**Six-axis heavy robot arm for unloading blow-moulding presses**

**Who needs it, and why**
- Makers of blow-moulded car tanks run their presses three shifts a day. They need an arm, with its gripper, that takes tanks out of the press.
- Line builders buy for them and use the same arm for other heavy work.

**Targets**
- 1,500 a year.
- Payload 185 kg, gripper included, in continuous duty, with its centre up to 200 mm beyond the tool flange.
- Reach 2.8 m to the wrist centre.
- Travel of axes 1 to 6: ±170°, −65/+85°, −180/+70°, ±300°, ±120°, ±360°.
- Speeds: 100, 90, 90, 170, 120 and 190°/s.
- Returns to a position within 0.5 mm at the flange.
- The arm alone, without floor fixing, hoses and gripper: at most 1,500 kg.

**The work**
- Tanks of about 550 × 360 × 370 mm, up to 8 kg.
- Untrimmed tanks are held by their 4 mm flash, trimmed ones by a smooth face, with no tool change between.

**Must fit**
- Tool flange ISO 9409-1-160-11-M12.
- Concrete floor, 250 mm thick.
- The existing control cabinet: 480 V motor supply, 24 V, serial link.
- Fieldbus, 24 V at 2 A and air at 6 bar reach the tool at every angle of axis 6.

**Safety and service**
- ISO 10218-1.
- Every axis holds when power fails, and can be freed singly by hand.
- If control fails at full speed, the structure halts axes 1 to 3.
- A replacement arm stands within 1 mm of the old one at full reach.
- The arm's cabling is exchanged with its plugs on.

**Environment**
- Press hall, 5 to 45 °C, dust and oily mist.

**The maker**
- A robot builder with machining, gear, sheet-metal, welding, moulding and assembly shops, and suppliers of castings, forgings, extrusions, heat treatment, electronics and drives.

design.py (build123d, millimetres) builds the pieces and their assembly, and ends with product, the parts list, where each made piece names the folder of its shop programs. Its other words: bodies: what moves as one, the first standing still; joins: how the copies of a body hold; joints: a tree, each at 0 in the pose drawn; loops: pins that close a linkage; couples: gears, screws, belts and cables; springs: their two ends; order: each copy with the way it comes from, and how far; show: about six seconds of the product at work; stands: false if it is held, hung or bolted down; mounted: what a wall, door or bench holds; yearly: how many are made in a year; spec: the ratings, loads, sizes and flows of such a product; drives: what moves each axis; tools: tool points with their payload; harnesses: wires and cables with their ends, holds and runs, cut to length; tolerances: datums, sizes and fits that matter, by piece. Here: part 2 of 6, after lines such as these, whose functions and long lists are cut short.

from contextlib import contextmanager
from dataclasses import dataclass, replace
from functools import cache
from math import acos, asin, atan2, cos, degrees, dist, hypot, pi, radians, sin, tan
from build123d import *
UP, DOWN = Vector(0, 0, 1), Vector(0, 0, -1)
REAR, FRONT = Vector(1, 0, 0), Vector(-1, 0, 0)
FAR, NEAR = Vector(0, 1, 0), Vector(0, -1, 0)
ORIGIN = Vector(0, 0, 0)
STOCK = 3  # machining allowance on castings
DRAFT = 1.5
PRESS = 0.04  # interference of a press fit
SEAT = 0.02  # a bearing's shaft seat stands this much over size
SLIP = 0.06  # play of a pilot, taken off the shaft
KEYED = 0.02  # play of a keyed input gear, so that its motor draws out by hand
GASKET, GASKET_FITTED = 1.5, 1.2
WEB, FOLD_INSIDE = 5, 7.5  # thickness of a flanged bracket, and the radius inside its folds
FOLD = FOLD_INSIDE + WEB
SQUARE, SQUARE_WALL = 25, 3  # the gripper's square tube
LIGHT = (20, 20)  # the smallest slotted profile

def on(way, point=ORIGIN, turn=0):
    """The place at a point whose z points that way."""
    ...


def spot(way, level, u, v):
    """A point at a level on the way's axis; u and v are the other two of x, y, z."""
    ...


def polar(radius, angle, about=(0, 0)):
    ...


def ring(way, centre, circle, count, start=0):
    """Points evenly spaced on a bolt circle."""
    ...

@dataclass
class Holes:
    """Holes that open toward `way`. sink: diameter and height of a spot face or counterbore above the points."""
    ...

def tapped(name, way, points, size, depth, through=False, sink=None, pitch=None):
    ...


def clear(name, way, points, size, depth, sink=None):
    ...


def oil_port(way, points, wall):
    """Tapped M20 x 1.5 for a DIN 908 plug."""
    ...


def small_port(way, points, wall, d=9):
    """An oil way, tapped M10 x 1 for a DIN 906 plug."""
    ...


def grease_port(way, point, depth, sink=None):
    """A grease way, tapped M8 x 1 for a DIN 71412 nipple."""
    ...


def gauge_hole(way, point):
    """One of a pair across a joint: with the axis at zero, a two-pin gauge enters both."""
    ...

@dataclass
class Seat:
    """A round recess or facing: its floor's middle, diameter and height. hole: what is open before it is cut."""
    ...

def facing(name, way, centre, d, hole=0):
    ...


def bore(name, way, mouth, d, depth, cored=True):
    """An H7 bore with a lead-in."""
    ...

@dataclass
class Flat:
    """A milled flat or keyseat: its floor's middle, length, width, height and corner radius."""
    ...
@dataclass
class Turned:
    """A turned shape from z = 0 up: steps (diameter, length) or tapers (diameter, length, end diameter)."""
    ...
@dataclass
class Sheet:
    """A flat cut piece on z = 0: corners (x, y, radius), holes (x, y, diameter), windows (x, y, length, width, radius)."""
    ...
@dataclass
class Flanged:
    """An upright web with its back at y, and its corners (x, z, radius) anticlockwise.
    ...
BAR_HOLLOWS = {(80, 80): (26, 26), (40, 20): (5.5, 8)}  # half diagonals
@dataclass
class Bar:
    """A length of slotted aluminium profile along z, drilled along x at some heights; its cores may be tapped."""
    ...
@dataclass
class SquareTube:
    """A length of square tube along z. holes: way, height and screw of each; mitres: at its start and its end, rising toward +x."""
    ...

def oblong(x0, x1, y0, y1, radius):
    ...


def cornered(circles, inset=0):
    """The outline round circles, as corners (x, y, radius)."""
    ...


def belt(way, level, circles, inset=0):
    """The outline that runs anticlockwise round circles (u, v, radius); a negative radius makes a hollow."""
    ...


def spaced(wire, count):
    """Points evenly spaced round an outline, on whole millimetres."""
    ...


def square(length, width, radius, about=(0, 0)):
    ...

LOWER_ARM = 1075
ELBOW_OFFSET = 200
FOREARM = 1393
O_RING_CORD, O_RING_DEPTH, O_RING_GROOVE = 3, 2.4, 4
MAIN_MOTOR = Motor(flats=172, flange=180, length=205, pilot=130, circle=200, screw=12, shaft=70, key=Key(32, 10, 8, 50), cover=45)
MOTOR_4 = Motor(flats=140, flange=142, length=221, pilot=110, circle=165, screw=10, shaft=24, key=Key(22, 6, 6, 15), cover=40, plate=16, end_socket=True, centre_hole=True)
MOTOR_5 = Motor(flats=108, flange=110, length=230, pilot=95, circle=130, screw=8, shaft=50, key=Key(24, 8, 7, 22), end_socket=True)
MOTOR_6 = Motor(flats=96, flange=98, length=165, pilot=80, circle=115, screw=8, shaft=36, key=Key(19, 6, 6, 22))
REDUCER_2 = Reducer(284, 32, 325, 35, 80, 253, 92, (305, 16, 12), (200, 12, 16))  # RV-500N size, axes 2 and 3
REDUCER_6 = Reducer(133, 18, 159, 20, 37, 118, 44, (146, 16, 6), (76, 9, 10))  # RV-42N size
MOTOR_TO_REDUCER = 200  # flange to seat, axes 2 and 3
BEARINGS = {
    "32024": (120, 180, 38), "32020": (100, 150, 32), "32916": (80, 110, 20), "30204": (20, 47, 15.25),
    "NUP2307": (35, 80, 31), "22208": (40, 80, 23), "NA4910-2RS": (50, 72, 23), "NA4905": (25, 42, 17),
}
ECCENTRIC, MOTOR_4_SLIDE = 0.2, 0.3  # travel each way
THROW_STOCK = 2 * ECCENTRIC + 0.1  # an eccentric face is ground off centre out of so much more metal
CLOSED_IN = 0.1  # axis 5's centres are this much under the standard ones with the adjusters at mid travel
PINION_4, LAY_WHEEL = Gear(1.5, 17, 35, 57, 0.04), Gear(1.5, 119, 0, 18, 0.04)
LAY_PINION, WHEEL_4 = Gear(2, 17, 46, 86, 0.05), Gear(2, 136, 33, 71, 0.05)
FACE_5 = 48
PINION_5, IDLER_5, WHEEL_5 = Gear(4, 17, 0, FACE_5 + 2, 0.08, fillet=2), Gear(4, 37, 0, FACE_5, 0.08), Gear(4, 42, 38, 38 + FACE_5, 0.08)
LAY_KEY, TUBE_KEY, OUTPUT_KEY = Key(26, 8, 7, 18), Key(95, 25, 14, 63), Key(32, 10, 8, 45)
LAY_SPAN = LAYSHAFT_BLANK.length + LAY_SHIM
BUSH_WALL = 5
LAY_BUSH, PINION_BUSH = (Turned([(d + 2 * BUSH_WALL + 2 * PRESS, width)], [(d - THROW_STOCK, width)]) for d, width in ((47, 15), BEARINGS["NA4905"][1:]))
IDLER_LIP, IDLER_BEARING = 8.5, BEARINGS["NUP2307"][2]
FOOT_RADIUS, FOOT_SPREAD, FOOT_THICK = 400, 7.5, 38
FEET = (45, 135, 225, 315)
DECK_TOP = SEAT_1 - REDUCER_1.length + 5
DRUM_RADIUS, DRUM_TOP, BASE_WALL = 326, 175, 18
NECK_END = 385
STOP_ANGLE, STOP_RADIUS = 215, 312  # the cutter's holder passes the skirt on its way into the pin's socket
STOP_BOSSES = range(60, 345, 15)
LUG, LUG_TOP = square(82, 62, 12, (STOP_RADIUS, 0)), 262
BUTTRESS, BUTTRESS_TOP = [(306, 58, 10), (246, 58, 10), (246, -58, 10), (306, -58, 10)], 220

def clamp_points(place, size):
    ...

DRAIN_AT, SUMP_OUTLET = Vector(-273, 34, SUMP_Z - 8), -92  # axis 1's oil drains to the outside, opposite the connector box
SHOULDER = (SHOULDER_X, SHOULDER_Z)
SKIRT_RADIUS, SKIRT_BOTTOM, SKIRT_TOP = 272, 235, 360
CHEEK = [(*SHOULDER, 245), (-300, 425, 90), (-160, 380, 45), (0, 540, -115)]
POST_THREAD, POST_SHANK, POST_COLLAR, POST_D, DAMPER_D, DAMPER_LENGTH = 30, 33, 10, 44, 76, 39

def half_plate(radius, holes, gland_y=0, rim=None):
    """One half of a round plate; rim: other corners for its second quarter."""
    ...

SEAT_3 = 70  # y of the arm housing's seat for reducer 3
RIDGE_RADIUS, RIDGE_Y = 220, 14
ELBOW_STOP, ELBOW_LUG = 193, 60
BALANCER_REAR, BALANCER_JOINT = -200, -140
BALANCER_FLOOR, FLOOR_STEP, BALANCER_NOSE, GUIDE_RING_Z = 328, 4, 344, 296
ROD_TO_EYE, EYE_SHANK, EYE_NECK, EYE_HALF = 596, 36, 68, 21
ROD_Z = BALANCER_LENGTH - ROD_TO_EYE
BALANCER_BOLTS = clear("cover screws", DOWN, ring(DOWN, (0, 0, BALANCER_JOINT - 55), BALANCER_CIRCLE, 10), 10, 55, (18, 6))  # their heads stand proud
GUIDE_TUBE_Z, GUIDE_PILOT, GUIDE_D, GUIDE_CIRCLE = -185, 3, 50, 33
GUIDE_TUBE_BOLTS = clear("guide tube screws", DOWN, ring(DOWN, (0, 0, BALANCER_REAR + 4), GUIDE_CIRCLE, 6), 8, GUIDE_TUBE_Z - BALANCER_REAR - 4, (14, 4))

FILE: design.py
BALANCER_COVER_CUTS = [
    facing("joint face", UP, (0, 0, BALANCER_JOINT), 340, 270),
    facing("boss", UP, (0, 0, GUIDE_TUBE_Z + GUIDE_PILOT), 104),
    bore("guide tube pilot", UP, (0, 0, GUIDE_TUBE_Z + GUIDE_PILOT), GUIDE_D + SLIP, GUIDE_PILOT, False),  # the tube is ground stock
    BALANCER_BOLTS,
    GUIDE_TUBE_BOLTS,
    Holes("vents", DOWN, [(x, 0, BALANCER_REAR) for x in (0, -110)], 5, GUIDE_TUBE_Z + GUIDE_PILOT - BALANCER_REAR),
]
# The balancer's inside. The guide bush travels with the piston; the closed rod holds its grease
GUIDE_BUSH = Turned([(58.09, 30)], [(GUIDE_D + 0.2, 30)])
ROD_LENGTH = ROD_TO_EYE - EYE_NECK - GUIDE_BUSH.length
ROD = Turned([(64, 31), (61, 5), (70, ROD_LENGTH - 36)], [(52, ROD_LENGTH - 46), (61, 6), (60, 40)])
PISTON_PLATE, PISTON_STEP = 8, 4
PISTON = Turned([(260, PISTON_PLATE), (213, PISTON_STEP), (167, PISTON_STEP), (129, 20), (90, 30)], [(58, GUIDE_BUSH.length), (66, 6), (64, 30)])  # a step centres each spring
EYE = Turned([(60, 31), (57, 5), (70, 9), (70, 39, 120), (120, 40), (120, 35, 52)])
EYE_Z = EYE_SHANK + EYE_NECK
EYE_GREASE = grease_port(REAR, (52, 0, EYE_Z), 13, (18, 8))  # to the groove round the spherical bearing
EYE_CUTS = [
    *[Flat("eye flat", side, side * EYE_HALF + UP * (EYE_Z + 4), 270, 126, 40) for side in (NEAR, FAR)],
    bore("bearing seat", NEAR, (0, -EYE_HALF, EYE_Z), 80, EYE_HALF + 11.5, False),
    bore("seal seat", NEAR, (0, 11.5, EYE_Z), 68, 10, False),
    *EYE_GREASE,
]
GUIDE_RING = Turned([(84.09, 30), (98, 5)], [(70.2, 35)])
SEAL_RING = Turned([(80 + PRESS, 9.5)], [(68, 9.5)], 0.5)
# The near seal runs on the washer, which a spigot centres in the pin
WASHER_SPIGOT, WASHER_DEPTH = 24, 6
CRANK_SHAFT = Turned([(40 + SEAT, 22), (50, 14.5), (50 + PRESS, 60), (64, 8)], [(WASHER_SPIGOT, WASHER_DEPTH), (0, 104.5 - WASHER_DEPTH)])
CRANK_THREAD = tapped("lock screw", DOWN, [UP * WASHER_DEPTH], 12, 26)
CRANK_WASHER = Turned([(WASHER_SPIGOT - KEYED, WASHER_DEPTH), (50, 11), (78, 4)], [(13.5, WASHER_DEPTH + 15)])
# The springs are of 51CrV4, shot peened and preset, with closed and ground ends; the middle one is wound left-handed, the others right-handed.
# Together they give 14 to 33 kN over the stroke of 267. Their shear stress, with the factor for curvature, is 355 to 380 MPa at the dead centre
# and 860 at +85 degrees; between -57 and +45 degrees it swings by 230 MPa at most. At +85 degrees they are 39 mm from solid
SPRINGS = {"Outer spring": (23, 262, 6.4), "Middle spring": (19, 208, 8.2), "Inner spring": (15, 162, 10.5)}  # wire, outside, active coils
SPRING_FREE = {"Outer spring": 714, "Middle spring": 699, "Inner spring": 686}
SPRING_Z = {name: ROD_Z + PISTON_PLATE + k * PISTON_STEP for k, name in enumerate(SPRINGS)}
SPRING_FITTED = {name: BALANCER_FLOOR + FLOOR_STEP * bool(k) - z for k, (name, z) in enumerate(SPRING_Z.items())}

# ---------------------------------------------------------------- Arm housing: x runs back along axis 4, from above axis 3

ELBOW = (0, -ELBOW_OFFSET)
NOSE_X, BARREL_RADIUS = -185, 106
FRONT_BEARING_X, REAR_BEARING_X, LAY_X = -165, 258, 276  # front faces
# Axis 4's two cups are shrunk in with the housing at 100 C, and stay tight beyond 70 C. So they widen with the aluminium as it warms,
# which on their 17 degree tracks gives back most of what its lengthening takes from the setting
CUP_SHRINK = 0.1
CASE_FRONT, CASE_FLOOR, CASE_JOINT, CASE_REAR = 269, 284, 366, 400
MOTOR_3_Y = SEAT_3 - MOTOR_TO_REDUCER
MOTOR_4_X, MOTOR_4_AT = 261, (-215, -40)
LAY_REACH, PINION_REACH, MOTOR_4_REACH = WHEEL_4.distance(LAY_PINION), LAY_WHEEL.distance(PINION_4), hypot(*MOTOR_4_AT)
LAY_ANGLE = degrees(atan2(MOTOR_4_AT[1], MOTOR_4_AT[0]) + acos((LAY_REACH**2 + MOTOR_4_REACH**2 - PINION_REACH**2) / (2 * LAY_REACH * MOTOR_4_REACH)))
LAY_AT = polar(LAY_REACH, LAY_ANGLE)
LAY_SEAT = polar(ECCENTRIC, LAY_ANGLE - 90, LAY_AT)  # the middle of the bushes' seats
GEAR_CASE = [(0, 0, 160), (-30, 115, 50), (-255, 15, 45), (-255, -85, 45), (*LAY_AT, 112)]
CASE_WALL = 17
CASE_DOWELS = Holes("cover dowels", REAR, spaced(belt(REAR, CASE_JOINT, GEAR_CASE, 9), 24)[5::12], 8, 10, "ream", False)
DECK_RIBS, DECK_RIB_TOP = (-58, 123), 115
DECK_THREADS = tapped("deck screws", UP, [(x, y, DECK_RIB_TOP) for x in DECK_RIBS for y in (-66, 66)], 10, 23)
UNDER_PAD = -380
UNDER_THREADS = tapped("junction bracket screws", DOWN, [(x, 0, UNDER_PAD) for x in (-25, 25)], 8, 18)
SIDE_THREADS = tapped("sensor box screws", NEAR, [(x, -112, 52) for x in (-30, 36)], 5, 12, sink=(30, 4))
DAMPER_ANGLES = (111, 179)
HOUSING_DAMPERS = tapped("damper posts", FAR, [spot(FAR, 110, *polar(ELBOW_STOP, a, ELBOW)) for a in DAMPER_ANGLES], POST_THREAD, POST_SHANK + 3.5, pitch=2)
LEVEL_PORT = small_port(NEAR, [(-101, MOTOR_3_Y, -ELBOW_OFFSET)], 45)
HOUSING_OIL = oil_port(REAR, [(176, -20, -ELBOW_OFFSET)], 44)
LIFTING_WAY, LIFTING_ROOT, LIFTING_BOSS = Vector(0, -2, 5).normalized(), Vector(325, -120, 112), 36
LIFTING_THREAD = tapped("lifting eye", LIFTING_WAY, [LIFTING_ROOT + LIFTING_WAY * LIFTING_BOSS], 16, 24)
HOUSING_CUTS = [
    Seat("reducer 3 seat", FAR, spot(FAR, SEAT_3, *ELBOW), 330, 44, 276),
    bore("reducer 3 pilot", FAR, spot(FAR, SEAT_3, *ELBOW), REDUCER_2.pilot, 34),
    tapped("reducer 3 screws", FAR, REDUCER_2.case_points(FAR, spot(FAR, SEAT_3, *ELBOW)), 12, 33),
    *[facing("damper boss", FAR, point, 76) for point in HOUSING_DAMPERS.points],
    HOUSING_DAMPERS,
    facing("motor 3 face", NEAR, spot(NEAR, MOTOR_3_Y, *ELBOW), 256, 124),
    *MAIN_MOTOR.seat("motor 3", NEAR, spot(NEAR, MOTOR_3_Y, *ELBOW), 36, 25),
    *LEVEL_PORT,
    SIDE_THREADS,
    Flat("cover joint", REAR, (CASE_JOINT, -70, -17), 610, 380),
    facing("rear bearing boss", REAR, (REAR_BEARING_X + 32, 0, 0), 190, 134),
    Seat("rear bearing seat", REAR, (REAR_BEARING_X, 0, 0), 150 - CUP_SHRINK, 32, 134, True),
    facing("layshaft boss", REAR, (LAY_X + LAY_BUSH.length, *LAY_AT), 88),
    bore("layshaft bush seat", REAR, (LAY_X + LAY_BUSH.length, *LAY_SEAT), 47 + 2 * BUSH_WALL, LAY_BUSH.length, False),
    Seat("ring relief", REAR, (LAY_X - 2, *LAY_SEAT), 39, 2),
    tapped("cover screws", REAR, spaced(belt(REAR, CASE_JOINT, GEAR_CASE, 9), 12), 6, 16),
    CASE_DOWELS,
    HOUSING_OIL,
    facing("nose", FRONT, (NOSE_X, 0, 0), 236, 164),
    Seat("front bearing seat", FRONT, (FRONT_BEARING_X + 38, 0, 0), 180 - CUP_SHRINK, FRONT_BEARING_X + 38 - NOSE_X, 164, True),
    Flat("motor 4 face", FRONT, (MOTOR_4_X, *MOTOR_4_AT), 160, 160),
    *MOTOR_4.seat("motor 4", FRONT, (MOTOR_4_X, *MOTOR_4_AT), 22, 17, MOTOR_4_SLIDE),
    *[Flat("deck rib", UP, (x, 0, DECK_RIB_TOP), 63, 320, 6) for x in DECK_RIBS],
    DECK_THREADS,
    Flat("bracket pad", DOWN, (0, 0, UNDER_PAD), 240, 63),
    UNDER_THREADS,
]
GEAR_COVER_BOLTS = clear("cover screws", REAR, spaced(belt(REAR, CASE_JOINT + 12, GEAR_CASE, 9), 12), 6, 12, (12, 2))
GEAR_COVER_OIL = oil_port(REAR, [(CASE_REAR - 1, -50, 105), (CASE_REAR - 1, -120, -150)], 9)
GEAR_COVER_CUTS = [
    Flat("joint face", FRONT, (CASE_JOINT, -205, -17), 290, 420),
    facing("joint face", FRONT, (CASE_JOINT, 0, 0), 400, 260),
    bore("layshaft bush seat", FRONT, (CASE_JOINT, *LAY_SEAT), 47 + 2 * BUSH_WALL, LAY_X + LAY_SPAN - CASE_JOINT, False),
    Seat("ring relief", FRONT, (LAY_X + LAY_SPAN + 2, *LAY_SEAT), 39, 2),
    replace(CASE_DOWELS, way=FRONT, depth=14, through=True),
    facing("seal boss", REAR, (CASE_REAR + 3, 0, 0), 150, 94),
    bore("seal seat", REAR, (CASE_REAR + 3, 0, 0), 100, 20),
    tapped("end plate screws", REAR, ring(REAR, (CASE_REAR + 3, 0, 0), 120, 4, 45), 5, 12),
    GEAR_COVER_BOLTS,
    GEAR_COVER_OIL,
]
END_PLATE = half_plate(68, [(*polar(60, a), 5.5) for a in (-45, 45)])

# ---------------------------------------------------------------- Forearm tube and extender: z runs back from the front flange

TUBE_X, EXTENDER = -480, 450
AT_EXTENDER = on(REAR, (TUBE_X - EXTENDER, 0, 0))
WRIST_LENGTH = FOREARM + TUBE_X - EXTENDER
ARM_FLATS, ARM_BORE, ARM_FLANGE, ARM_COLLAR, ARM_CIRCLE, ARM_PILOT, FLANGE_THICK = 160, 142, 212, 166, 188, 164, 35
SPIGOT, COLLAR_LENGTH = 5, 16
TUBE_NECK = NOSE_X - 3 - TUBE_X  # where the turned shank begins
SHRINK = 0.08  # wheel 4 is shrunk on: the fit alone carries 3700 Nm
TUBE_SHANK = Turned([(150, 23), (120 + SEAT, 38), (108, 375), (100 + SEAT, 40), (TUBE_KEY.shaft + SHRINK, 71), (87, 5), (90, 18), (80, 18)])
PRELOAD_RING = Turned([(112, 10)], [(100.1, 10)], 0.5)  # faced to suit: it sets the taper bearings' preload with the nut tight
TUBE_BORE = 60
WHEEL_4_X = REAR_BEARING_X + 32
TUBE_KEYSEAT = Flat("keyseat", REAR, (TUBE_KEY.floor, 0, WHEEL_4_X + 34 - TUBE_X), TUBE_KEY.width, TUBE_KEY.length, 10, 10)  # ends of radius 10
LAY_KEYSEAT = Flat("keyseat", REAR, (LAY_KEY.floor, 0, 35), LAY_KEY.width, LAY_KEY.length, 5, LAY_KEY.width / 2)
FLANGE_BOLTS = clear("flange screws", UP, ring(UP, (0, 0, FLANGE_THICK), ARM_CIRCLE, 12, 15), 12, FLANGE_THICK)
EXTENDER_THREADS = tapped("flange screws", UP, ring(UP, (0, 0, EXTENDER), ARM_CIRCLE, 12, 15), 12, 24)
FLANGE_DOWEL = Holes("dowel hole", DOWN, [(ARM_CIRCLE / 2, 0, 0)], 12, 16, "ream", False)
EXTENDER_DOWEL = Holes("dowel hole", UP, [(ARM_CIRCLE / 2, 0, EXTENDER)], 12, 15, "ream", False)
# Motor 5 is plugged in through a window in the extender's far side
WINDOW_AT, WINDOW, WINDOW_RIM = on(REAR, (84, 0, 198)), (66, 130), 15
WINDOW_PAD = [size + 2 * WINDOW_RIM for size in WINDOW]
WINDOW_SCREWS = [(x, y) for x in (-40, 40) for y in (-66, 0, 66)]
WINDOW_THREADS = tapped("cover screws", REAR, [(WINDOW_AT * Pos(*p)).position for p in WINDOW_SCREWS], 5, 10)
WINDOW_CUTS = [Flat("window face", REAR, WINDOW_AT.position, 240, WINDOW_PAD[1] + 8, STOCK + 2), WINDOW_THREADS]
WINDOW_COVER = Sheet(3, cornered(square(*WINDOW_PAD, 8)), [(*p, 5.5) for p in WINDOW_SCREWS])
WINDOW_GASKET = replace(WINDOW_COVER, thickness=GASKET, openings=[cornered(square(*WINDOW, 16))])

# ---------------------------------------------------------------- Wrist: x runs back from the wrist centre

# x, near side, far side, half height, corner radius
WRIST_ROWS = [(120, -108, 120, 101, 22), (190, -110, 122, 101, 30), (270, -110, 120, 98, 52), (350, -108, 110, 103, 84), (410, -104, 104, 104, 98), (440, -103, 103, 103, 98)]
NEAR_CHEEK = [(0, 0, 104), (28, -50, 160), (-80, 0, 44), (28, 50, 160), (0, 0, 104), (150, 0, 104), (378, 0, 60), (150, 0, 104)]
FORK_HALF, THROAT = 88, 165
NEAR_FACE, GEAR_FLOOR = -116, 116
FAR_FACE = GEAR_FLOOR + FACE_5 + 5
IDLER_X = WHEEL_5.distance(IDLER_5) - CLOSED_IN
GEARBOX_X = IDLER_X + IDLER_5.distance(PINION_5) - CLOSED_IN
FAR_CHEEK = [(0, 0, 107), (GEARBOX_X, 0, 98)]  # at the cover's face
GEARBOX_BODY, GEARBOX_FLANGE, GEARBOX_CIRCLE, GEARBOX_Y = 133, 159, 146, 96  # RV-42N size
# The gearbox slides in its pilot to set the mesh, so its O-ring is a thick one: it stays squeezed by 14 to 26%
GEARBOX_CORD, GEARBOX_GROOVE, GEARBOX_LEAD_IN = 4, (3, 5.4), 1.3  # the groove's depth and width
PINION_5_Z = 22  # above the gearbox's seat
GEARBOX_BOLTS = clear("flange", UP, ring(UP, (0, 0, 13), GEARBOX_CIRCLE, 16, 11.25), 6, 13)
# Motor 5 hangs on the gearbox alone: an adapter is centred in the bore of the gearbox's input, and centres the motor
INPUT_FACE, INPUT_PILOT, INPUT_SPIGOT, INPUT_CIRCLE, MOTOR_5_FACE = 50, 50, 4, 68, 84  # the faces from the gearbox's axis
MOTOR_5_X = GEARBOX_X + MOTOR_5_FACE
MOTOR_ADAPTER = Turned(
    [(INPUT_PILOT - KEYED, INPUT_SPIGOT), (86, MOTOR_5_FACE - INPUT_FACE - 16), (146, 16)],
    [(40, 30), (MOTOR_5.pilot, 8 - O_RING_DEPTH), (MOTOR_5.pilot + 9, O_RING_DEPTH)], 0.5,
)
MOTOR_ADAPTER_BOLTS = clear("gearbox screws", UP, ring(UP, (0, 0, 23), INPUT_CIRCLE, 4, 45), 6, 23 - INPUT_SPIGOT, (11, 7))
MOTOR_5_THREADS = tapped("motor screws", UP, ring(UP, (0, 0, MOTOR_ADAPTER.length), MOTOR_5.circle, 4, 45), MOTOR_5.screw, 16, True)
INPUT_THREADS = tapped("adapter", REAR, ring(REAR, (INPUT_FACE, 0, -GEARBOX_Y), INPUT_CIRCLE, 4, 45), 6, 13)
WRIST_CLAMP = on(NEAR, (295, NEAR_FACE, 0), 90)
WRIST_TIE = tapped("tie mount", NEAR, [(92, NEAR_FACE, 54)], 5, 10)
WRIST_DOWELS = Holes("cover dowels", FAR, [spaced(belt(FAR, FAR_FACE, FAR_CHEEK, 8), 20)[k] for k in (3, 7, 13, 17)], 8, 10, "ream", False)
COVER_SCREWS = [(-100, 0), (140, 76), (140, -76), (382, 39), (382, -39)]
# The cable cover's dome, as contour lines: height above its joint, front, rear and half width
COVER_DOME = [(-STOCK, -122, 436, 102), (9, -120, 431, 100), (20, -114, 415, 95), (30, -102, 378, 87), (38, -87, 322, 76), (44, -70, 252, 63), (48, -48, 182, 46), (50, -18, 112, 26)]
COVER_HEIGHT, COVER_WALL = COVER_DOME[-1][0], 6
WRIST_CUTS = [
    Flat("near face", NEAR, (160, NEAR_FACE, 0), 690, 220),
    Flat("far face", FAR, (128, FAR_FACE, 0), 620, 226),
    *[Seat("bearing seat", side, side * 96, 110, 20, 94, True) for side in (NEAR, FAR)],
    *[bore("seal seat", side, side * 96, 100, 9) for side in (NEAR, FAR)],
    tapped("cable cover screws", NEAR, [(x, NEAR_FACE, z) for x, z in COVER_SCREWS], 6, 13),
    tapped("clamp screws", NEAR, clamp_points(WRIST_CLAMP, "small"), 6, 12),
    WRIST_TIE,
    Seat("gearbox recess", FAR, (GEARBOX_X, GEARBOX_Y, 0), GEARBOX_FLANGE + 2, 21, GEARBOX_BODY - 2 * STOCK),
    # A fit across the line of centres only
    *[replace(bore("gearbox pilot", FAR, (GEARBOX_X + slide, GEARBOX_Y, 0), GEARBOX_BODY, 19), lead_in=GEARBOX_LEAD_IN) for slide in (-ECCENTRIC, ECCENTRIC)],
    tapped("gearbox screws", FAR, ring(FAR, (GEARBOX_X, GEARBOX_Y, 0), GEARBOX_CIRCLE, 16, 11.25), 6, 14),
    Seat("idler spot face", FAR, (IDLER_X, GEAR_FLOOR - 1, ECCENTRIC), 46, 2),
    bore("idler pin seat", FAR, (IDLER_X, GEAR_FLOOR - 1, ECCENTRIC), 35, 21, False),
    tapped("gear cover screws", FAR, spaced(belt(FAR, FAR_FACE, FAR_CHEEK, 8), 10), 6, 14),
    WRIST_DOWELS,
    facing("flange face", REAR, (WRIST_LENGTH, 0, 0), 222, 158),
    Seat("flange pilot", REAR, (WRIST_LENGTH - SPIGOT - 1, 0, 0), ARM_PILOT, SPIGOT + 1, 158, True),
    tapped("flange screws", REAR, ring(REAR, (WRIST_LENGTH, 0, 0), ARM_CIRCLE, 12, 15), 12, 24),
    replace(EXTENDER_DOWEL, way=REAR, points=[(WRIST_LENGTH, ARM_CIRCLE / 2, 0)]),
]
IDLER_Y = GEAR_FLOOR + 3 + IDLER_LIP  # where its bearing begins
IDLER_PIN = Turned([(35 + PRESS, 20), (44, IDLER_LIP + 4), (35 + SEAT + THROW_STOCK, IDLER_BEARING), (32 - KEYED, 30)])  # borne at both ends
IDLER_JOURNAL = sum(length for _, length in IDLER_PIN.outside[:2])  # where its eccentric journal begins
IDLER_SPACER = Turned([(45, 10.4)], [(32.1, 10.4)], 0.5)
WRIST_GASKET = Sheet(
    GASKET, cornered(NEAR_CHEEK, 2), [(*p, 6.6) for p in COVER_SCREWS],
    openings=[[(-72, -72, 60), (300, -42, 100), (420, -20, 14), (420, 20, 14), (300, 42, 100), (135, 56, 20), (105, 72, 20), (-72, 72, 60)]],
)
CABLE_COVER_BOLTS = clear("cover screws", NEAR, [(x, NEAR_FACE - 10, z) for x, z in COVER_SCREWS], 6, 10, (15, COVER_HEIGHT))
CABLE_COVER_CUTS = [Flat("joint face", FAR, (160, NEAR_FACE, 0), 690, 220), CABLE_COVER_BOLTS]
WRIST_COVER_BOLTS = clear("cover screws", FAR, spaced(belt(FAR, FAR_FACE + 8, FAR_CHEEK, 8), 10), 6, 8, (11, 8))
WRIST_OIL = oil_port(FAR, [(60, FAR_FACE + 14, 64), (GEARBOX_X, FAR_FACE + 14, -64)], 14)
WRIST_COVER_CUTS = [
    Flat("joint face", NEAR, (128, FAR_FACE, 0), 620, 226),
    bore("idler pin seat", NEAR, (IDLER_X, FAR_FACE, ECCENTRIC), 32, 20, False),
    bore("pinion bush seat", NEAR, (GEARBOX_X, FAR_FACE, ECCENTRIC), BEARINGS["NA4905"][1] + 2 * BUSH_WALL, PINION_BUSH.length, False),
    Seat("ring relief", NEAR, (GEARBOX_X, FAR_FACE + PINION_BUSH.length + 2, ECCENTRIC), 37, 2),
    replace(WRIST_DOWELS, way=NEAR, depth=15, through=True),
    WRIST_COVER_BOLTS,
    WRIST_OIL,
]

# ---------------------------------------------------------------- Tilt housing and tool disc: z runs along axis 6

TILT_RADIUS, TILT_TAIL, SEAT_6, MOTOR_6_Z, TILT_BOSS = 85, -56, 118, 70, 85
TILT_BODY, TAIL_ROOM = square(144, 128, 30), square(110, 112, 22)
STUB_CIRCLE, STUB_Y = 58, 81
STUB_SCREWS, STUB_DOWELS = (40, 80, 160, 200, 280, 320), (0, 120, 240)  # angles
AT_WHEEL_5 = on(FAR, FAR * STUB_Y)


def stub_points(angles, at):
    return [(at * Pos(*polar(STUB_CIRCLE / 2, a))).position for a in angles]


TILT_DOWELS = Holes("dowel holes", FAR, stub_points(STUB_DOWELS, AT_WHEEL_5), 12, 15, "ream", False)
TILT_OIL = [small_port(side, [side * (TILT_RADIUS + 1) + UP * 92], 39, 6) for side in (FRONT, REAR)]
TAIL_POINTS = [(x, y) for x in (-64, 64) for y in (-22, 22)]
MOTOR_6_RECESS, _, MOTOR_6_THREADS = MOTOR_6.seat("motor 6", DOWN, (0, 0, MOTOR_6_Z), 17, 14)
TILT_CUTS = [
    facing("reducer seat", UP, (0, 0, SEAT_6), 180, 124),
    Seat("reducer pilot", UP, (0, 0, SEAT_6 - 20), REDUCER_6.pilot, 20, 124, True),
    tapped("reducer screws", UP, REDUCER_6.case_points(UP, (0, 0, SEAT_6)), 6, 13),
    facing("tail face", DOWN, (0, 0, TILT_TAIL), 186, 102),
    Flat("motor face", DOWN, (0, 0, MOTOR_6_Z), 104, 104),
    MOTOR_6_RECESS,
    replace(MOTOR_6_THREADS, sink=(23, STOCK + 1)),  # spot faces under the flange's corners
    bore("motor 6 pilot", UP, (0, 0, MOTOR_6_Z + 18), MOTOR_6.pilot, 18),
    tapped("cover screws", DOWN, [(*p, TILT_TAIL) for p in TAIL_POINTS], 5, 10),
    *[facing("trunnion boss", side, side * TILT_BOSS, 104) for side in (NEAR, FAR)],
    *[bore("trunnion pilot", side, side * TILT_BOSS, 80, TILT_BOSS - STUB_Y, False) for side in (NEAR, FAR)],
    tapped("wheel screws", FAR, stub_points(STUB_SCREWS, AT_WHEEL_5), 10, 20),
    TILT_DOWELS,
    tapped("trunnion screws", NEAR, ring(NEAR, NEAR * STUB_Y, STUB_CIRCLE, 6), 8, 18),
    Seat("cable hole", NEAR, NEAR * (STUB_Y - 29), 36, 29),
]
TAIL_BOLTS = clear("cover screws", DOWN, [(*p, TILT_TAIL - 5) for p in TAIL_POINTS], 5, 5, (9.5, 2))
TAIL_CUTS = [Flat("joint face", UP, (0, 0, TILT_TAIL), 300, 140), TAIL_BOLTS]
TAIL_GASKET = Sheet(GASKET, cornered(TILT_BODY), [(*p, 5.5) for p in TAIL_POINTS], openings=[cornered(TAIL_ROOM)])
WHEEL_5_BOLTS = clear("wheel screws", UP, stub_points(STUB_SCREWS, Pos(0, 0, 48)), 10, 48)
WHEEL_5_DOWELS = Holes("dowel holes", DOWN, stub_points(STUB_DOWELS, Location()), 12, WHEEL_5_BOLTS.depth, "ream")
WRIST_TRUNNION = Turned([(80 - SLIP, 6), (80 + SEAT, 30), (94, 5)], [(36, 41)])
WRIST_TRUNNION_BOLTS = clear("trunnion screws", UP, ring(UP, (0, 0, 25), STUB_CIRCLE, 6), 8, 25, (14, 16))
TRUNNION_TIE = tapped("tie mount", UP, [(*polar(STUB_CIRCLE / 2 + 5, 150), WRIST_TRUNNION.length)], 5, 10)

# The tool face follows ISO 9409-1-160-11-M12
TOOL_DISC = Turned([(134, 22), (200, 20)], [(REDUCER_6.carrier, 4), (40, 30), (100, 8)])
TOOL_CIRCLE, DOWEL_ANGLE = 160, 30
DISC_BOLTS = clear("carrier screws", UP, REDUCER_6.carrier_points(UP, (0, 0, 22)), 10, 18, (18, 12))
DISC_CUTS = [
    DISC_BOLTS,
    tapped("tool screws", UP, ring(UP, (0, 0, TOOL_DISC.length), TOOL_CIRCLE, 12, DOWEL_ANGLE)[1:], 12, 20, True),
    Holes("dowel hole", UP, [(*polar(TOOL_CIRCLE / 2, DOWEL_ANGLE), TOOL_DISC.length)], 12, 20, "ream"),
]

# Each axis is mastered on a pair of gauge holes
SHOULDER_GAUGE = spot(FAR, 0, *polar(1, 122))
GAUGE_HOLES = {
    "Base": [gauge_hole(FRONT, (DRAIN_AT.X, 0, DRAIN_AT.Z))],
    "Frame": [gauge_hole(FRONT, (-SKIRT_RADIUS, 0, SKIRT_BOTTOM + 15)), gauge_hole(SHOULDER_GAUGE, spot(FAR, -12, *SHOULDER) + SHOULDER_GAUGE * CHEEK[0][2])],
    "Lower arm": [gauge_hole(SHOULDER_GAUGE, FAR * 70 + SHOULDER_GAUGE * (RIDGE_RADIUS + 13)), gauge_hole(DOWN, (0, 135, LOWER_ARM - ELBOW_STOP - ELBOW_LUG / 2))],
    "Arm housing": [gauge_hole(DOWN, (0, 55, -ELBOW_OFFSET - 173)), gauge_hole(FAR, (NOSE_X + 15, 112, 0))],
    "Forearm tube": [gauge_hole(REAR, (90, 0, TUBE_NECK - 10))],
    "Wrist fork": [gauge_hole(DOWN, (0, 102, -109))],
    "Tilt housing": [gauge_hole(FRONT, (-49, 74, 0)), gauge_hole(FRONT, (-TILT_RADIUS, 0, SEAT_6 - 10))],
    "Tool disc": [gauge_hole(FRONT, (-TOOL_DISC.outside[0][0] / 2, 0, 12))],
}

# ---------------------------------------------------------------- Hose package, in the arm housing's coordinates

SPACER = Turned([(32, 25)], [(11, 25)])
DECK_Z = DECK_RIB_TOP + SPACER.length
DECK_THICK = 10
RAIL_Y, RAIL_X = -120, -700
GUIDE_RAIL = Bar(740, (420, 640))
HOLDER_X, HOLDER_HEIGHT, HOSE = (-665, -115), 55, 45
DECK_CLAMPS = [on(DOWN, (-265, y, DECK_Z)) for y in (106, -66)]
DECK_CLAMP_SCREWS = [point for place in DECK_CLAMPS for point in clamp_points(place, "large")]
DECK_FACE, DECK_EDGE = DECK_Z + DECK_THICK, -148
VALVE_BOX_AT, VALVE_BOX = (92, -96), (96, 96, 68)
VALVE_SCREWS = [(x, 58) for x in (-32, 0)]
VALVE_GLANDS = tapped("glands", DOWN, [(x, -28, 0) for x in (-32, 24)], 20, 12, pitch=1.5)
VALVE_SHELF = 235  # the bracket's top flange, on which the valves stand
ISLAND_AT, ISLAND = Pos(143, -108, VALVE_SHELF), (96, 64, 56)
VALVE_PITCH, VALVE_COUNT = 12, 6
ISLAND_HOLES = clear("end plates", UP, [(s * 42, -s * 22, 20) for s in (-1, 1)], 5, 20, (9.5, 20))

ISLAND_INLET = tapped("inlet", FRONT, [(-ISLAND[0] / 2, -14, 28)], 12, 10, pitch=1.5)
VALVE_BRACKET_BOLTS = clear("deck screws", DOWN, [(x, -118, DECK_Z - WEB) for x in (156, 184)], 6, WEB)
VALVE_BRACKET = Flanged(
    DECK_EDGE - FOLD_INSIDE,
    [(196, VALVE_SHELF - FOLD, 0), (72, VALVE_SHELF - FOLD, 0), (72, 198, 4), (142, 190, 6), (142, DECK_Z + FOLD_INSIDE, 0), (196, DECK_Z + FOLD_INSIDE, 0)],
    [(4, 42), (0, 74)],
    [VALVE_BRACKET_BOLTS, tapped("island screws", UP, [(ISLAND_AT * Pos(x, y)).position for x, y, _ in ISLAND_HOLES.points], 5, WEB, True)],
)
RAIL_POST, TOP_RAIL = Bar(135, (), (UP, DOWN), LIGHT), Bar(320, (35, 165), (), LIGHT)
TOP_RAIL_X, TOP_RAIL_Y = 35, 20
SHIELD_Y = -128
SHIELD_BOLTS = clear("deck screws", DOWN, [(x, -88, DECK_Z - WEB) for x in (-195, -115)], 6, WEB)
SHIELD_TIES = tapped("tie mounts", NEAR, [(x, SHIELD_Y - WEB, z) for x, z in ((-112, 66), (-170, 114))], 5, WEB, True)
SHIELD = Flanged(SHIELD_Y, [(-98, DECK_Z - FOLD, 0), (-214, DECK_Z - FOLD, 0), (-214, 92, 10), (-168, 46, 20), (-106, 50, 12)], [(0, 45)], [SHIELD_BOLTS, SHIELD_TIES])
DECK = Sheet(
    DECK_THICK, oblong(-305, 225, DECK_EDGE, 140, 15),
    holes=[
        *[(x, y, 11) for x, y, _ in DECK_THREADS.points], *[(TOP_RAIL_X + z, TOP_RAIL_Y, 5.5) for z in TOP_RAIL.drilled], *[(x, y, 6.6) for x, y, _ in DECK_CLAMP_SCREWS],
        *[(VALVE_BOX_AT[0] + x, VALVE_BOX_AT[1] + y, 32) for x, y, _ in VALVE_GLANDS.points],
    ],
    windows=[(-155, 30, 130, 150, 20)],
    threads=[
        *[(RAIL_X + z, RAIL_Y, 8) for z in GUIDE_RAIL.drilled],
        *[(VALVE_BOX_AT[0] + x, VALVE_BOX_AT[1] + y, 6) for x, y in VALVE_SCREWS],
        *[(x, y, 6) for x, y, _ in SHIELD_BOLTS.points + VALVE_BRACKET_BOLTS.points],
    ],
)
HANGER_Y, JUNCTION_BOX = -110, (125, 70, 45)
JUNCTION_AT = on(NEAR, (-4, HANGER_Y - WEB, -407), -25)
JUNCTION_THREADS = tapped("back", DOWN, [(x, -20, 0) for x in (-10, 45)], 6, 10)
JUNCTION_SOCKETS = [on(FRONT, (-JUNCTION_BOX[0] / 2 - 20, -14, 17)), on(FAR, (38, JUNCTION_BOX[1] / 2 + 20, 17))]  # their mouths
HANGER_TIE = tapped("tie mount", NEAR, [(-112, HANGER_Y - WEB, -405)], 5, WEB, True)
JUNCTION_PLATE = Flanged(
    HANGER_Y,
    [(55, UNDER_PAD - FOLD, 0), (-55, UNDER_PAD - FOLD, 0), (-125, -395, 6), (-125, -416, 6), (-70, -416, 10), (55, -480, 8), (73, -444, 10), (128, -432, 8), (128, -398, 8)],
    [(0, 120)],
    [clear("housing screws", UP, UNDER_THREADS.points, 8, WEB), clear("box screws", NEAR, [(JUNCTION_AT * Pos(*p)).position for p in JUNCTION_THREADS.points], 6, WEB), HANGER_TIE],
)

# ---------------------------------------------------------------- Gripper: z runs out from the tool face

CHANGER, MASTER_TOP, CHANGER_TOP = 184, 45, 105  # across its body; heights
CHANGER_BOLTS = clear("flange", UP, ring(UP, (0, 0, 28), TOOL_CIRCLE, 6), 12, 28, (20, 17))
ADAPTER_THREADS = tapped("adapter", UP, [(x, y, CHANGER_TOP) for x, y in ((20, -55), (20, 55), (-50, -30), (-50, 30))], 10, 18)
# The changer has a swivel: its outer ring stands still on the tilt housing and takes the hose package, so that axis 6 winds up no hose
SWIVEL, SWIVEL_Z, SWIVEL_TURN = 204, 6, -15  # across its eight flats; its underside; degrees about axis 6
TORQUE_RADIUS, TORQUE_Z = 116, SEAT_6 + REDUCER_6.flange_length  # a post on two of reducer 6's screws stands in the ring's fork
TORQUE_SCREWS = sorted(REDUCER_6.bolts().points, key=lambda p: p.Y)[-2:]
TORQUE_PLATE = Sheet(
    10, [(-24, 63.6, 1), (0, 68.4, 30), (24, 63.6, 1), (24, 80, 8), (15, 92, 8), (15, TORQUE_RADIUS + 15, 12), (-15, TORQUE_RADIUS + 15, 12), (-15, 92, 8), (-24, 80, 8)],
    [(x, y, 6.6) for x, y, _ in TORQUE_SCREWS], threads=[(0, TORQUE_RADIUS, 10)],
)
TORQUE_POST = Turned([(10, 8), (7.8, 2), (16, 92)], chamfer=0.6)
TORQUE_FLATS = [Flat("flat", side, side * 6.5 + UP * (TORQUE_POST.length - 4), 40, 30, 1.6, 6) for side in (NEAR, FAR)]
# The modules on the ring's flats take the lines in, and those on the tool side give them out
MODULE_ANGLES, MODULE = {"signal": -45, "air": -90}, (24, 68, 38)
INLET_AT, MODULE_AT = ({kind: Rot(0, 0, angle) * Pos(flats / 2, 0, MASTER_TOP) for kind, angle in MODULE_ANGLES.items()} for flats in (SWIVEL, CHANGER))
MODULE_SCREWS = [(y, z) for z in (11, 29) for y in (0, 24)]  # across a module, and from the changer's joint; the last two hold it on
INLET_BOLTS = clear("foot", REAR, [(MODULE[0], y, -z) for y, z in MODULE_SCREWS[2:]], 4, MODULE[0])
INLET_THREADS = [tapped(kind, Plane(at).x_dir, [(at * Pos(0, y, -z)).position for y, z in MODULE_SCREWS[2:]], 4, 7) for kind, at in INLET_AT.items()]
MODULE_ELBOW = Pos(MODULE[0] + 14, -18, -22) * Rot(-35, 40, 0) * Pos(0, 0, 18)  # the mouth of the ring's elbow
HOSE_STAY = Turned([(12, 15), (9.4, 3), (18, 205)])
STAY_SHIM = 0.5  # chosen so that the stay, tight on its shoulder, turns the holder the right way; drawn at its mean thickness
HOLDER_TILT = 25  # of the wrist holder on its foot, so that the hose leaves away from the wrist
STAY_THREAD = tapped("holder screw", UP, [(0, 0, HOSE_STAY.length)], 8, 17)
HOLDER_SLOT, HOLDER_SLOT_DEPTH = 14, 3  # in a hose holder's foot
STAY_FLATS = [Flat("flat", side, side * (HOLDER_SLOT / 2 - 0.1) + UP * (HOSE_STAY.length - 5), 40, 30, 2.2, 6) for side in (NEAR, FAR)]
STAY_AT = Pos(SWIVEL / 2 + 26, -24, 20) * Rot(0, 0, -39) * Rot(0, 79, -25)  # its holder passes beside the wrist over all of axis 5
SPINE, SPINE_X, SPINE_SLOTS = Bar(900, (), (DOWN,), (80, 80)), 25, (-20, 20)
FRONT_X, BACK_X = SPINE_X + 40, SPINE_X - 40
GUSSET = (48, 36, 110)  # foot, width and height
GUSSET_FOOT, GUSSET_BACK = clear("foot", UP, [(32, 0, 6)], 8, 6), clear("back", REAR, [(6, 0, 80)], 8, 6)
ADAPTER = Sheet(
    15, [(-70, -45, 15), (-40, -72, 15), (50, -72, 15), (116, -42, 10), (116, 42, 10), (50, 72, 15), (-40, 72, 15), (-70, 45, 15)],
    holes=[(x, y, 11) for x, y, _ in ADAPTER_THREADS.points],
    threads=[(FRONT_X + GUSSET_FOOT.points[0][0], y, 8) for y in SPINE_SLOTS],
)
ADAPTER_BOLTS = clear("spine screws", DOWN, [(SPINE_X + x, y, 9) for x, y in SPINE.cores()], 8, 6, (15, 9))
SPINE_Z = CHANGER_TOP + ADAPTER.thickness
PLATE_WASHER = Sheet(5, oblong(-20, 20, -20, 20, 2), [(0, 0, 9)])  # bridges the slot, so that a screw bears on the profile's corners
SMALL_WASHER = Sheet(5, oblong(-10, 10, -10, 10, 2), [(0, 0, 5.5)])

# The ladder in front of the spine: cross bars, rails on them, and a foot bar under the rails' ends
CROSS_Z, LADDER_HALF, LADDER_FOOT, LADDER_TOP = (585, 755, 980), 305, 355, 1000
RAIL_BACK, RAIL_FACE = FRONT_X + 20, FRONT_X + 40
CUP_RAIL_Y, SHORT_RAIL_Y, MIDDLE_RAIL_Y, MIDDLE_RAIL_Z, STRUT_Y = (-295, 95, 295), (-210, 210), -45, 570, (-170, 170)
CROSS_BAR = Bar(2 * LADDER_HALF, [LADDER_HALF + y for y in SPINE_SLOTS + STRUT_Y], (), LIGHT)
FOOT_BAR = Bar(2 * LADDER_HALF, [LADDER_HALF + y for y in CUP_RAIL_Y + SHORT_RAIL_Y], (), (40, 20))
CUP_RAIL = Bar(LADDER_TOP - LADDER_FOOT, [z - LADDER_FOOT for z in CROSS_Z], (DOWN,), LIGHT)
SHORT_RAIL = Bar(250, CUP_RAIL.drilled[:1], (DOWN,), LIGHT)
MIDDLE_RAIL = Bar(LADDER_TOP - MIDDLE_RAIL_Z, [z - MIDDLE_RAIL_Z for z in CROSS_Z], (), LIGHT)
CUPS = [(y, z) for y in (MIDDLE_RAIL_Y, CUP_RAIL_Y[1]) for z in (650, 790, 930)]  # y of the rail, and z; the outer rails are for larger work
CUP_D, CUP_HEIGHT, CUP_STUD, CUP_PORT = 66, 47, 5, 10
STUD = 10.5  # an M8 stud that goes into a slot nut
REST_AT, REST_HEIGHT = (20, 272), 186  # a rubber pad for larger, stepped work: it stands 99 proud of the cups' rims, and the tank doesn't reach it

# The cradle behind the spine is TIG welded: two combs, joined by three back bars and a web
PILLAR_LENGTH = 75
PILLAR = Turned([(8, STUD - 2), (6.2, 2), (25, PILLAR_LENGTH)], chamfer=0.6)
PILLAR_THREAD = tapped("cradle screw", UP, [UP * PILLAR.length], 8, 20)
CRADLE_X = BACK_X - PILLAR_LENGTH
COMB_X, COMB_Y, OUTRIGGER_Z = CRADLE_X - SQUARE, 220, (428, CROSS_Z[0], 710)
STRUT = Turned([(16, FRONT_X - CRADLE_X)])
STRUT_THREADS = [tapped("end screw", way, [UP * z], 5, 14) for way, z in ((DOWN, 0), (UP, STRUT.length))]
SIDE_BAR, SIDE_BAR_AT = Bar(445), (CRADLE_X + 20, -85, 160)
COMB_INNER = COMB_Y - SQUARE / 2
BACK_BAR = SquareTube(2 * COMB_INNER, [*[(REAR, COMB_INNER + y, 8) for y in (*SPINE_SLOTS, SIDE_BAR_AT[1])], *[(REAR, COMB_INNER + y, 5) for y in STRUT_Y]])
UPRIGHT = SquareTube(OUTRIGGER_Z[2] - OUTRIGGER_Z[0] + SQUARE)
CRADLE_WEB = Sheet(
    3, [(-226, 612, 5), (226, 612, 5), (226, 720, 5), (185, 755, 15), (-185, 755, 15), (-226, 720, 5)], windows=[(0, OUTRIGGER_Z[2], 76, 34, 12)],
)
SHANK_SCREW, HORN_ANGLE = 14, 36  # a clamp's screw lies so far from its tube's end
HORN_MITRE = HORN_ANGLE / 2
LOWER_OUTRIGGER, OUTRIGGER, HORN_TIP = (
    SquareTube(length, [(FAR, length - SHANK_SCREW, 5)], (mitre, 0)) for length, mitre in ((185, 0), (245, 0), (35, -HORN_MITRE))
)
UPPER_OUTRIGGER, HORN = SquareTube(120, mitres=(0, -HORN_MITRE)), SquareTube(130, mitres=(HORN_MITRE, HORN_MITRE))
# Along a comb's tubes x points toward the gripper's tip, and z away from the spine
TINES = [Location(Plane((COMB_X, 0, z), x_dir=UP, z_dir=FRONT)) for z in OUTRIGGER_Z]
HORN_AT = TINES[2] * Pos(0, 0, UPPER_OUTRIGGER.length) * Rot(0, HORN_ANGLE, 0)
HORN_TIP_AT = HORN_AT * Pos(0, 0, HORN.length) * Rot(0, -HORN_ANGLE, 0)
TINE_ENDS = [(at * Pos(0, 0, shape.length)).position for at, shape in zip((*TINES[:2], HORN_TIP_AT), (LOWER_OUTRIGGER, OUTRIGGER, HORN_TIP))]
BRACE_LENGTH, BRACE_X = 165, (-280, -243)  # each runs from there down to the next outrigger
BRACE = Sheet(3, oblong(-6, BRACE_LENGTH + 6, -6, 6, 3))
CYLINDER_AT, CYLINDER_D, CYLINDER_LENGTH, CYLINDER_ROD = (-334, 833), 62, 32, 26
CYLINDER_SEAT = {side.Y: on(side, spot(side, side.Y * COMB_INNER, *CYLINDER_AT)) for side in (NEAR, FAR)}
# At 6 bar a jammed moulding would bend the cradle's welds, so a pressure reducer sits on each cylinder's port
CYLINDER_PORT, AIR_REDUCER = tapped("port", REAR, [(CYLINDER_D / 2 - 2, 0, 13)], 5, 6), 30  # the reducer's length
HORN_PLATE = Sheet(
    8, [(-245, 716, 6), (-228, 745, 15), (-240, 800, 20), (-322, 862, 25), (-368, 852, 22), (-362, 786, 6), (-340, 786, 10)],
    windows=[(-275, z, 50, 9, 4) for z in (778, 797)], threads=[(*CYLINDER_AT, 12)],
)
JAW_FROM, JAW_TO, JAW_REACH, FLASH = 52, 74, 34, 4  # an edge clamp's jaws, from its tube's end; what they grip
CLAMP_PORT = (-24, 0, 20)
SHANK_THREAD = tapped("shank", FRONT, [(SQUARE_WALL - SQUARE / 2, 0, -SHANK_SCREW)], 5, SQUARE - 2 * SQUARE_WALL, True)
EJECTOR_AT, EJECTOR = on(NEAR, (SIDE_BAR_AT[0] + 26, SIDE_BAR_AT[1] - 20, 203)), (100, 90, 50)
EJECTOR_HOLES = clear("ejector", UP, [(-26, y, 10) for y in (-25, 25)], 8, 10, (15, 40))
DISTRIBUTOR, DISTRIBUTOR_PORTS = (60, 110, 24), (-27, -9, 9, 27)
DISTRIBUTOR_AT = [on(REAR, (FRONT_X, 0, 440)), on(FRONT, (BACK_X, 0, 505))]  # for the cups' vacuum, and for the clamps' air
DISTRIBUTOR_HOLES = clear("distributor", UP, [(s * 20, s * 44, 10) for s in (-1, 1)], 8, 10, (15, 20))

# The work is a blow-moulded tank with its flash still on. Rows of each lobe: z, from and to in x
TANK_LOBES = [
    [(348, -420, -210, -145, 10), (360, -446, -170, -170, 65), (392, -456, -140, -180, 130), (430, -452, -132, -180, 170), (468, -446, -136, -176, 172),
     (505, -436, -156, -158, 156), (545, -450, -145, -176, 174), (585, -460, -140, -180, 180), (622, -436, -145, -174, 172), (658, -412, -162, -156, 154),
     (700, -404, -175, -170, 168), (750, -400, -200, -178, 172), (790, -394, -225, -176, 155), (825, -380, -250, -162, 110), (842, -358, -282, -125, 50)],
    [(690, -215, -160, -80, 20), (725, -228, -135, -110, 55), (770, -230, -125, -118, 75), (815, -224, -118, -102, 85), (848, -206, -122, -62, 80), (864, -180, -138, -15, 58)],
    [(730, -230, -150, 50, 150), (770, -250, -118, 25, 172), (820, -245, -92, 15, 178), (862, -228, -88, 25, 174), (890, -205, -98, 50, 162), (901, -175, -122, 85, 140)],
]
CYLINDER_STROKE = 5  # the centring cylinders are drawn without air; with it, which they share with the clamps, they reach the tank
TANK_WALL = 5
TANK_HOOKS = [(-270, -115, 335), (-205, -85, 324), (-165, 25, 327)]  # moulded clips under it
TANK_PORTS = [((-320, 490), 56), ((-255, 640), 44), ((-340, 720), 36)]  # x and z, and diameter

# ---------------------------------------------------------------- Shapes that many pieces share


def rounded(corners):
    """A face on XY through corners (x, y) or (x, y, radius)."""
    points, runs = [Vector(c[0], c[1]) for c in corners], []
    for k, corner in enumerate(corners):
        here, radius = points[k], corner[2] if len(corner) > 2 else 0
        back, ahead = (points[k - 1] - here).normalized(), (points[(k + 1) % len(points)] - here).normalized()
        if radius:
            half = radians(back.get_angle(ahead)) / 2
            crown = here + (back + ahead).normalized() * (radius / sin(half) - radius)
            runs.append([here + back * (radius / tan(half)), crown, here + ahead * (radius / tan(half))])
        else:
            runs.append([here])
    edges = []
    for run, following in zip(runs, runs[1:] + runs[:1]):
        if len(run) == 3:
            edges.append(Edge.make_three_point_arc(*run))
        if (following[0] - run[-1]).length > 1e-6:
            edges.append(Edge.make_line(run[-1], following[0]))
    return Face(Wire(edges))


def spun(way, point, corners):
    """Corners (radius, height, blend) revolved about the way through a point."""
    return on(way, point, 17) * Solid.revolve(Plane.XZ * rounded(corners), 360, Axis.Z)


def peg(way, point, d, length):
    return on(way, point) * Solid.make_cylinder(d / 2, length)


def boss(way, point, d, length, edge=3):
    """A drafted round boss, d across at its root."""
    return spun(way, point, [(0, 0), (d / 2, 0), (d / 2 - length * tan(radians(DRAFT)), length, edge), (0, length)])


def block(x0, x1, y0, y1, z0, z1, edge=0):
    box = Solid.make_box(x1 - x0, y1 - y0, z1 - z0, Plane((x0, y0, z0)))
    return box.fillet(edge, box.edges()) if edge else box


def pad(way, level, circles, height, edge=0, inset=0, draft=DRAFT):
    """A belt outline drawn out along the way, with draft and a rounded top edge."""
    top = belt(way, level + height * sum(way), circles, inset + height * tan(radians(draft)))
    body = Solid.make_loft([belt(way, level, circles, inset), top], ruled=True)
    return body.fillet(edge, body.faces().sort_by(Axis(ORIGIN, way))[-1].edges()) if edge else body


def flowing(rows, count=14):
    """A smooth loft along x through rows (x, y0, y1, half height, corner radius), drafted from y = 0."""
    curves = [Edge.make_spline([Vector(row[0], row[k]) for row in rows], parameters=[row[0] for row in rows]) for k in range(1, 5)]
    sections, slope = [], tan(radians(DRAFT))
    for k in range(count):
        x = rows[0][0] + (rows[-1][0] - rows[0][0]) * k / (count - 1)
        y0, y1, half, r = (curve.geom_adaptor().Value(x).Y() for curve in curves)
        top = [(y1, half - y1 * slope, r), (0, half), (y0, half + y0 * slope, r)]
        sections.append(Plane.YZ.offset(x) * rounded(top + [(c[0], -c[1], *c[2:]) for c in top[::-1]]).outer_wire())
    return Solid.make_loft(sections)


def smooth(outlines, between=3):
    """A solid that flows through closed curves, each given by its points. Further sections between them keep it from bulging."""
    ribs = [Edge.make_spline([Vector(p) for p in points], parameters=list(range(len(points)))).geom_adaptor() for points in zip(*outlines)]
    sections = [[Vector(rib.Value(k / between)) for rib in ribs] for k in range(between * (len(outlines) - 1) + 1)]
    return Solid.make_loft([Wire([Edge.make_spline(points, periodic=True, parameters=list(range(len(points) + 1)))]) for points in sections])


def lobe(rows, fullness=3.5):
    """A cushion along z through rows (z, x0, x1, y0, y1); a fullness of 2 makes its sections ellipses."""
    unit = [polar(sum(abs(c) ** fullness for c in polar(1, a)) ** (-1 / fullness) / 2, a, (0.5, 0.5)) for a in range(0, 360, 15)]
    return smooth([[(x0 + (x1 - x0) * u, y0 + (y1 - y0) * v, z) for u, v in unit] for z, x0, x1, y0, y1 in rows])


def scallops(holes, outline, d):
    """Cast pockets for screw heads, open toward the outline."""
    pockets = []
    for at in holes.places(1.5):
        out = outline.closest_points(at.position)[0] - at.position
        out = (out - holes.way * out.dot(holes.way)).normalized()
        pockets.append(Plane(at.position, x_dir=out, z_dir=holes.way).location * pad(UP, 0, [(0, 0, d / 2), (30, 0, d / 2 + 6)], 70, draft=-DRAFT))
    return pockets


def cut(*shapes):
    add(list(shapes), mode=Mode.SUBTRACT)


def machined(blank, cuts):
    """A blank less its seats, flats and holes."""
    with BuildPart() as piece:
        add(blank)
        for kind in (Flat, Seat, Holes):
            if voids := [void for feature in cuts if isinstance(feature, kind) for void in feature.voids()]:
                cut(*voids)
    return piece.part


def casting(skin, rooms, cuts):
    """A hollow casting, machined."""
    with BuildPart() as piece:
        add(skin)
        cut(*rooms)
    return machined(piece.part, cuts)


def turned(shape, cuts=()):
    with BuildPart() as piece:
        with BuildSketch(Plane.XZ):
            Polygon(*[(d / 2, z) for d, z in shape.line() + shape.line(True)[::-1]], align=None)
        revolve(axis=Axis.Z)
    return machined(piece.part, cuts)


def tooth_gaps(gear):
    """A ring whose inside is the outline of the teeth."""
    pitch_r, angle = gear.module * gear.teeth / 2, radians(20)
    base, root, top = pitch_r * cos(angle), pitch_r - 1.25 * gear.module, gear.tip / 2 + 0.1

    def half(r):
        a = acos(min(base / r, 1))
        return degrees((pi * gear.module / 2 - gear.backlash) / (2 * pitch_r) + tan(angle) - angle - tan(a) + a)

    low = max(base, root)
    radii = [low, (low + top) / 2, top] if gear.teeth > 40 else [low, (low + pitch_r) / 2, pitch_r, (pitch_r + top) / 2, top]
    edges, step, toe = [], 360 / gear.teeth, degrees(gear.fillet / root)
    for k in range(gear.teeth):
        for side in (-1, 1):
            flank = [polar(r, k * step + side * half(r)) for r in radii]
            edges += [Edge.make_three_point_arc(*flank[i : i + 3]) for i in range(0, len(flank) - 1, 2)]
            if low > root:
                edges.append(Edge.make_line(polar(root + gear.fillet, k * step + side * half(low)), flank[0]))
            if gear.fillet:
                edges.append(Edge.make_three_point_arc(*[polar(root + up * gear.fillet, k * step + side * (half(low) + out * toe)) for up, out in ((1, 0), (0.3, 0.3), (0, 1))]))
        edges.append(Edge.make_line(polar(top, k * step - half(top)), polar(top, k * step + half(top))))
        edges.append(Edge.make_line(polar(root, k * step + half(low) + toe), polar(root, (k + 1) * step - half(low) - toe)))
    face = Face(Wire.make_circle(top + 2), [Wire(edges)])
    return Pos(0, 0, gear.start) * Solid.extrude(face, UP * (gear.end - gear.start))


def keyway(key, z0, z1):
    return block(0, key.roof, -key.width / 2, key.width / 2, z0, z1)


def geared(blank, gear, key=None, cuts=()):
    with BuildPart() as piece:
        add(turned(blank, cuts))
        if key:
            cut(keyway(key, 0, blank.inside[0][1]))
        cut(tooth_gaps(gear))
    return piece.part


def sheet(shape, cuts=()):
    with BuildPart() as piece:
        with BuildSketch():
            add(rounded(shape.corners))
            for x, y, d in [*shape.holes, *shape.threads]:
                with Locations((x, y)):
                    Circle(d / 2, mode=Mode.SUBTRACT)
            for x, y, length, width, radius in shape.windows:
                with Locations((x, y)):
                    RectangleRounded(length, width, radius, mode=Mode.SUBTRACT)
            for corners in shape.openings:
                add(rounded(corners), mode=Mode.SUBTRACT)
        extrude(amount=shape.thickness, dir=UP)
    return machined(piece.part, cuts)


def folded(shape):
    half, t = shape.width / 2, shape.thickness
    with BuildPart() as piece:
        for k, length in enumerate(shape.legs):
            add(shape.leg(k) * block(0, length, -half, half, 0, t))
        for k, angle in enumerate(shape.angles):
            end = Plane.YZ * rounded(oblong(-half, half, 0, t, 0))
            hinge = Axis((0, 0, shape.pivot(angle)), NEAR if angle > 0 else FAR)
            add(shape.leg(k) * Pos(shape.legs[k], 0, 0) * Solid.revolve(end, abs(angle), hinge))
        cut(*[shape.leg(k) * peg(UP, (x, y, 0), d, t) for k, x, y, d in shape.holes])
    return piece.part


def flanged(shape):
    upright = on(NEAR, FAR * shape.y)
    with BuildPart() as piece:
        add(upright * sheet(Sheet(WEB, shape.corners)))
        for k, length in shape.flanges:
            start, end, out = shape.edge(k)
            root = upright * Plane(start, x_dir=out, z_dir=out.cross(UP)).location
            with BuildSketch(Plane(root * Pos(0, -FOLD_INSIDE))):
                Circle(FOLD)
                Circle(FOLD_INSIDE, mode=Mode.SUBTRACT)
                Rectangle(FOLD, FOLD, align=Align.MIN, mode=Mode.INTERSECT)
                with Locations((FOLD_INSIDE, -length)):
                    Rectangle(WEB, length, align=Align.MIN)
            extrude(amount=-(end - start).length)
    return machined(piece.part, shape.cuts)


def bar_outline(shape):
    """Corners of a slotted profile's section."""
    corners, slot, edge = [], shape.series.slot, shape.series.grid / 20
    for k, (c, s) in enumerate(((1, 0), (0, 1), (-1, 0), (0, -1))):
        width, half = shape.size[k % 2], shape.size[1 - k % 2] / 2
        side = [(edge - width / 2, -half)]
        for middle in shape.slots(width):
            side += [(middle - u, v - half) for u, v in slot] + [(middle + u, v - half) for u, v in slot[::-1]]
        side.append((width / 2 - edge, -half))
        corners += [(x * c - y * s, x * s + y * c) for x, y in side]
    return corners


def bar_voids(shape):
    """The hollow between a wide profile's cores."""
    x, y = BAR_HOLLOWS.get(shape.size, (0, 0))
    return [[(x, 0), (0, y), (-x, 0), (0, -y)]] if x else []


def bar(shape):
    with BuildPart() as piece:
        with BuildSketch():
            Polygon(*bar_outline(shape), align=None)
            for void in bar_voids(shape):
                Polygon(*void, align=None, mode=Mode.SUBTRACT)
            with Locations(*shape.cores()):
                Circle(shape.series.core / 2, mode=Mode.SUBTRACT)
        extrude(amount=shape.length)
    return machined(piece.part, shape.cuts())


def square_tube(shape):
    with BuildPart() as piece:
        with BuildSketch(Plane.XY.offset(-SQUARE)):
            Rectangle(SQUARE, SQUARE)
            Rectangle(SQUARE - 2 * SQUARE_WALL, SQUARE - 2 * SQUARE_WALL, mode=Mode.SUBTRACT)
        extrude(amount=shape.length + 2 * SQUARE)
        for z, mitre, keep in zip((0, shape.length), shape.mitres, (Keep.TOP, Keep.BOTTOM)):
            split(bisect_by=Plane(Pos(0, 0, z) * Rot(0, -mitre, 0)), keep=keep)
    return machined(piece.part, shape.cuts())


# ---------------------------------------------------------------- Castings: skin as cast, cored rooms, finished piece


@cache
def base_skin():
    with BuildPart() as skin:
        add(spun(UP, ORIGIN, [
            (0, -STOCK), (DRUM_RADIUS, -STOCK), (DRUM_RADIUS - 7, DRUM_TOP, 8), (272, DRUM_TOP, 8), (250, DECK_TOP - 3, 12),
            (176, DECK_TOP - 3), (174, DECK_TOP + STOCK), (0, DECK_TOP + STOCK),
        ]))
        foot = pad(UP, -STOCK, [(280, -95, 20), (408, -80, 24), (452, -20, 24), (452, 20, 24), (408, 80, 24), (280, 95, 20)], FOOT_THICK + 2 + STOCK, 6)
        with BuildPart(mode=Mode.PRIVATE) as rib:
            add(pad(UP, 20, [(285, 0, 13), (400, 0, 13)], 150))
            add(pad(FAR, -20, [(270, 10, 5), (392, 10, 5), (345, 135, 25), (270, 160, 5)], 40, draft=0), mode=Mode.INTERSECT)
        add([Rot(0, 0, a) * foot for a in FEET])
        add([boss(UP, (314, y, -STOCK), 30, FOOT_THICK + STOCK) for y in (-152, 152)])  # fills the wedge between foot and neck
        add([Rot(0, 0, a) * Pos(0, y, 0) * rib.part for a in FEET for y in (-90, 90)])
        add([boss(UP, (*polar(304, a), -STOCK), 54, DRUM_TOP + 5 + STOCK, 4) for a in STOP_BOSSES])
        lug = [pad(UP, -STOCK, LUG, LUG_TOP + STOCK, 4), pad(UP, DRUM_TOP - 15, BUTTRESS, BUTTRESS_TOP + 15 - DRUM_TOP, 6)]
        add([Rot(0, 0, STOP_ANGLE - 180) * part for part in lug])
        add(pad(UP, -STOCK, square(2 * (NECK_END + 6 - 290), 304, 10, (290, 0)), 188, 8, draft=1))
        add(pad(UP, DRUM_TOP - 5, square(60, 72, 6, (DRAIN_AT.X + 29.5, DRAIN_AT.Y / 2 + 2)), DECK_TOP + 5 - DRUM_TOP, 3))
    return skin.part
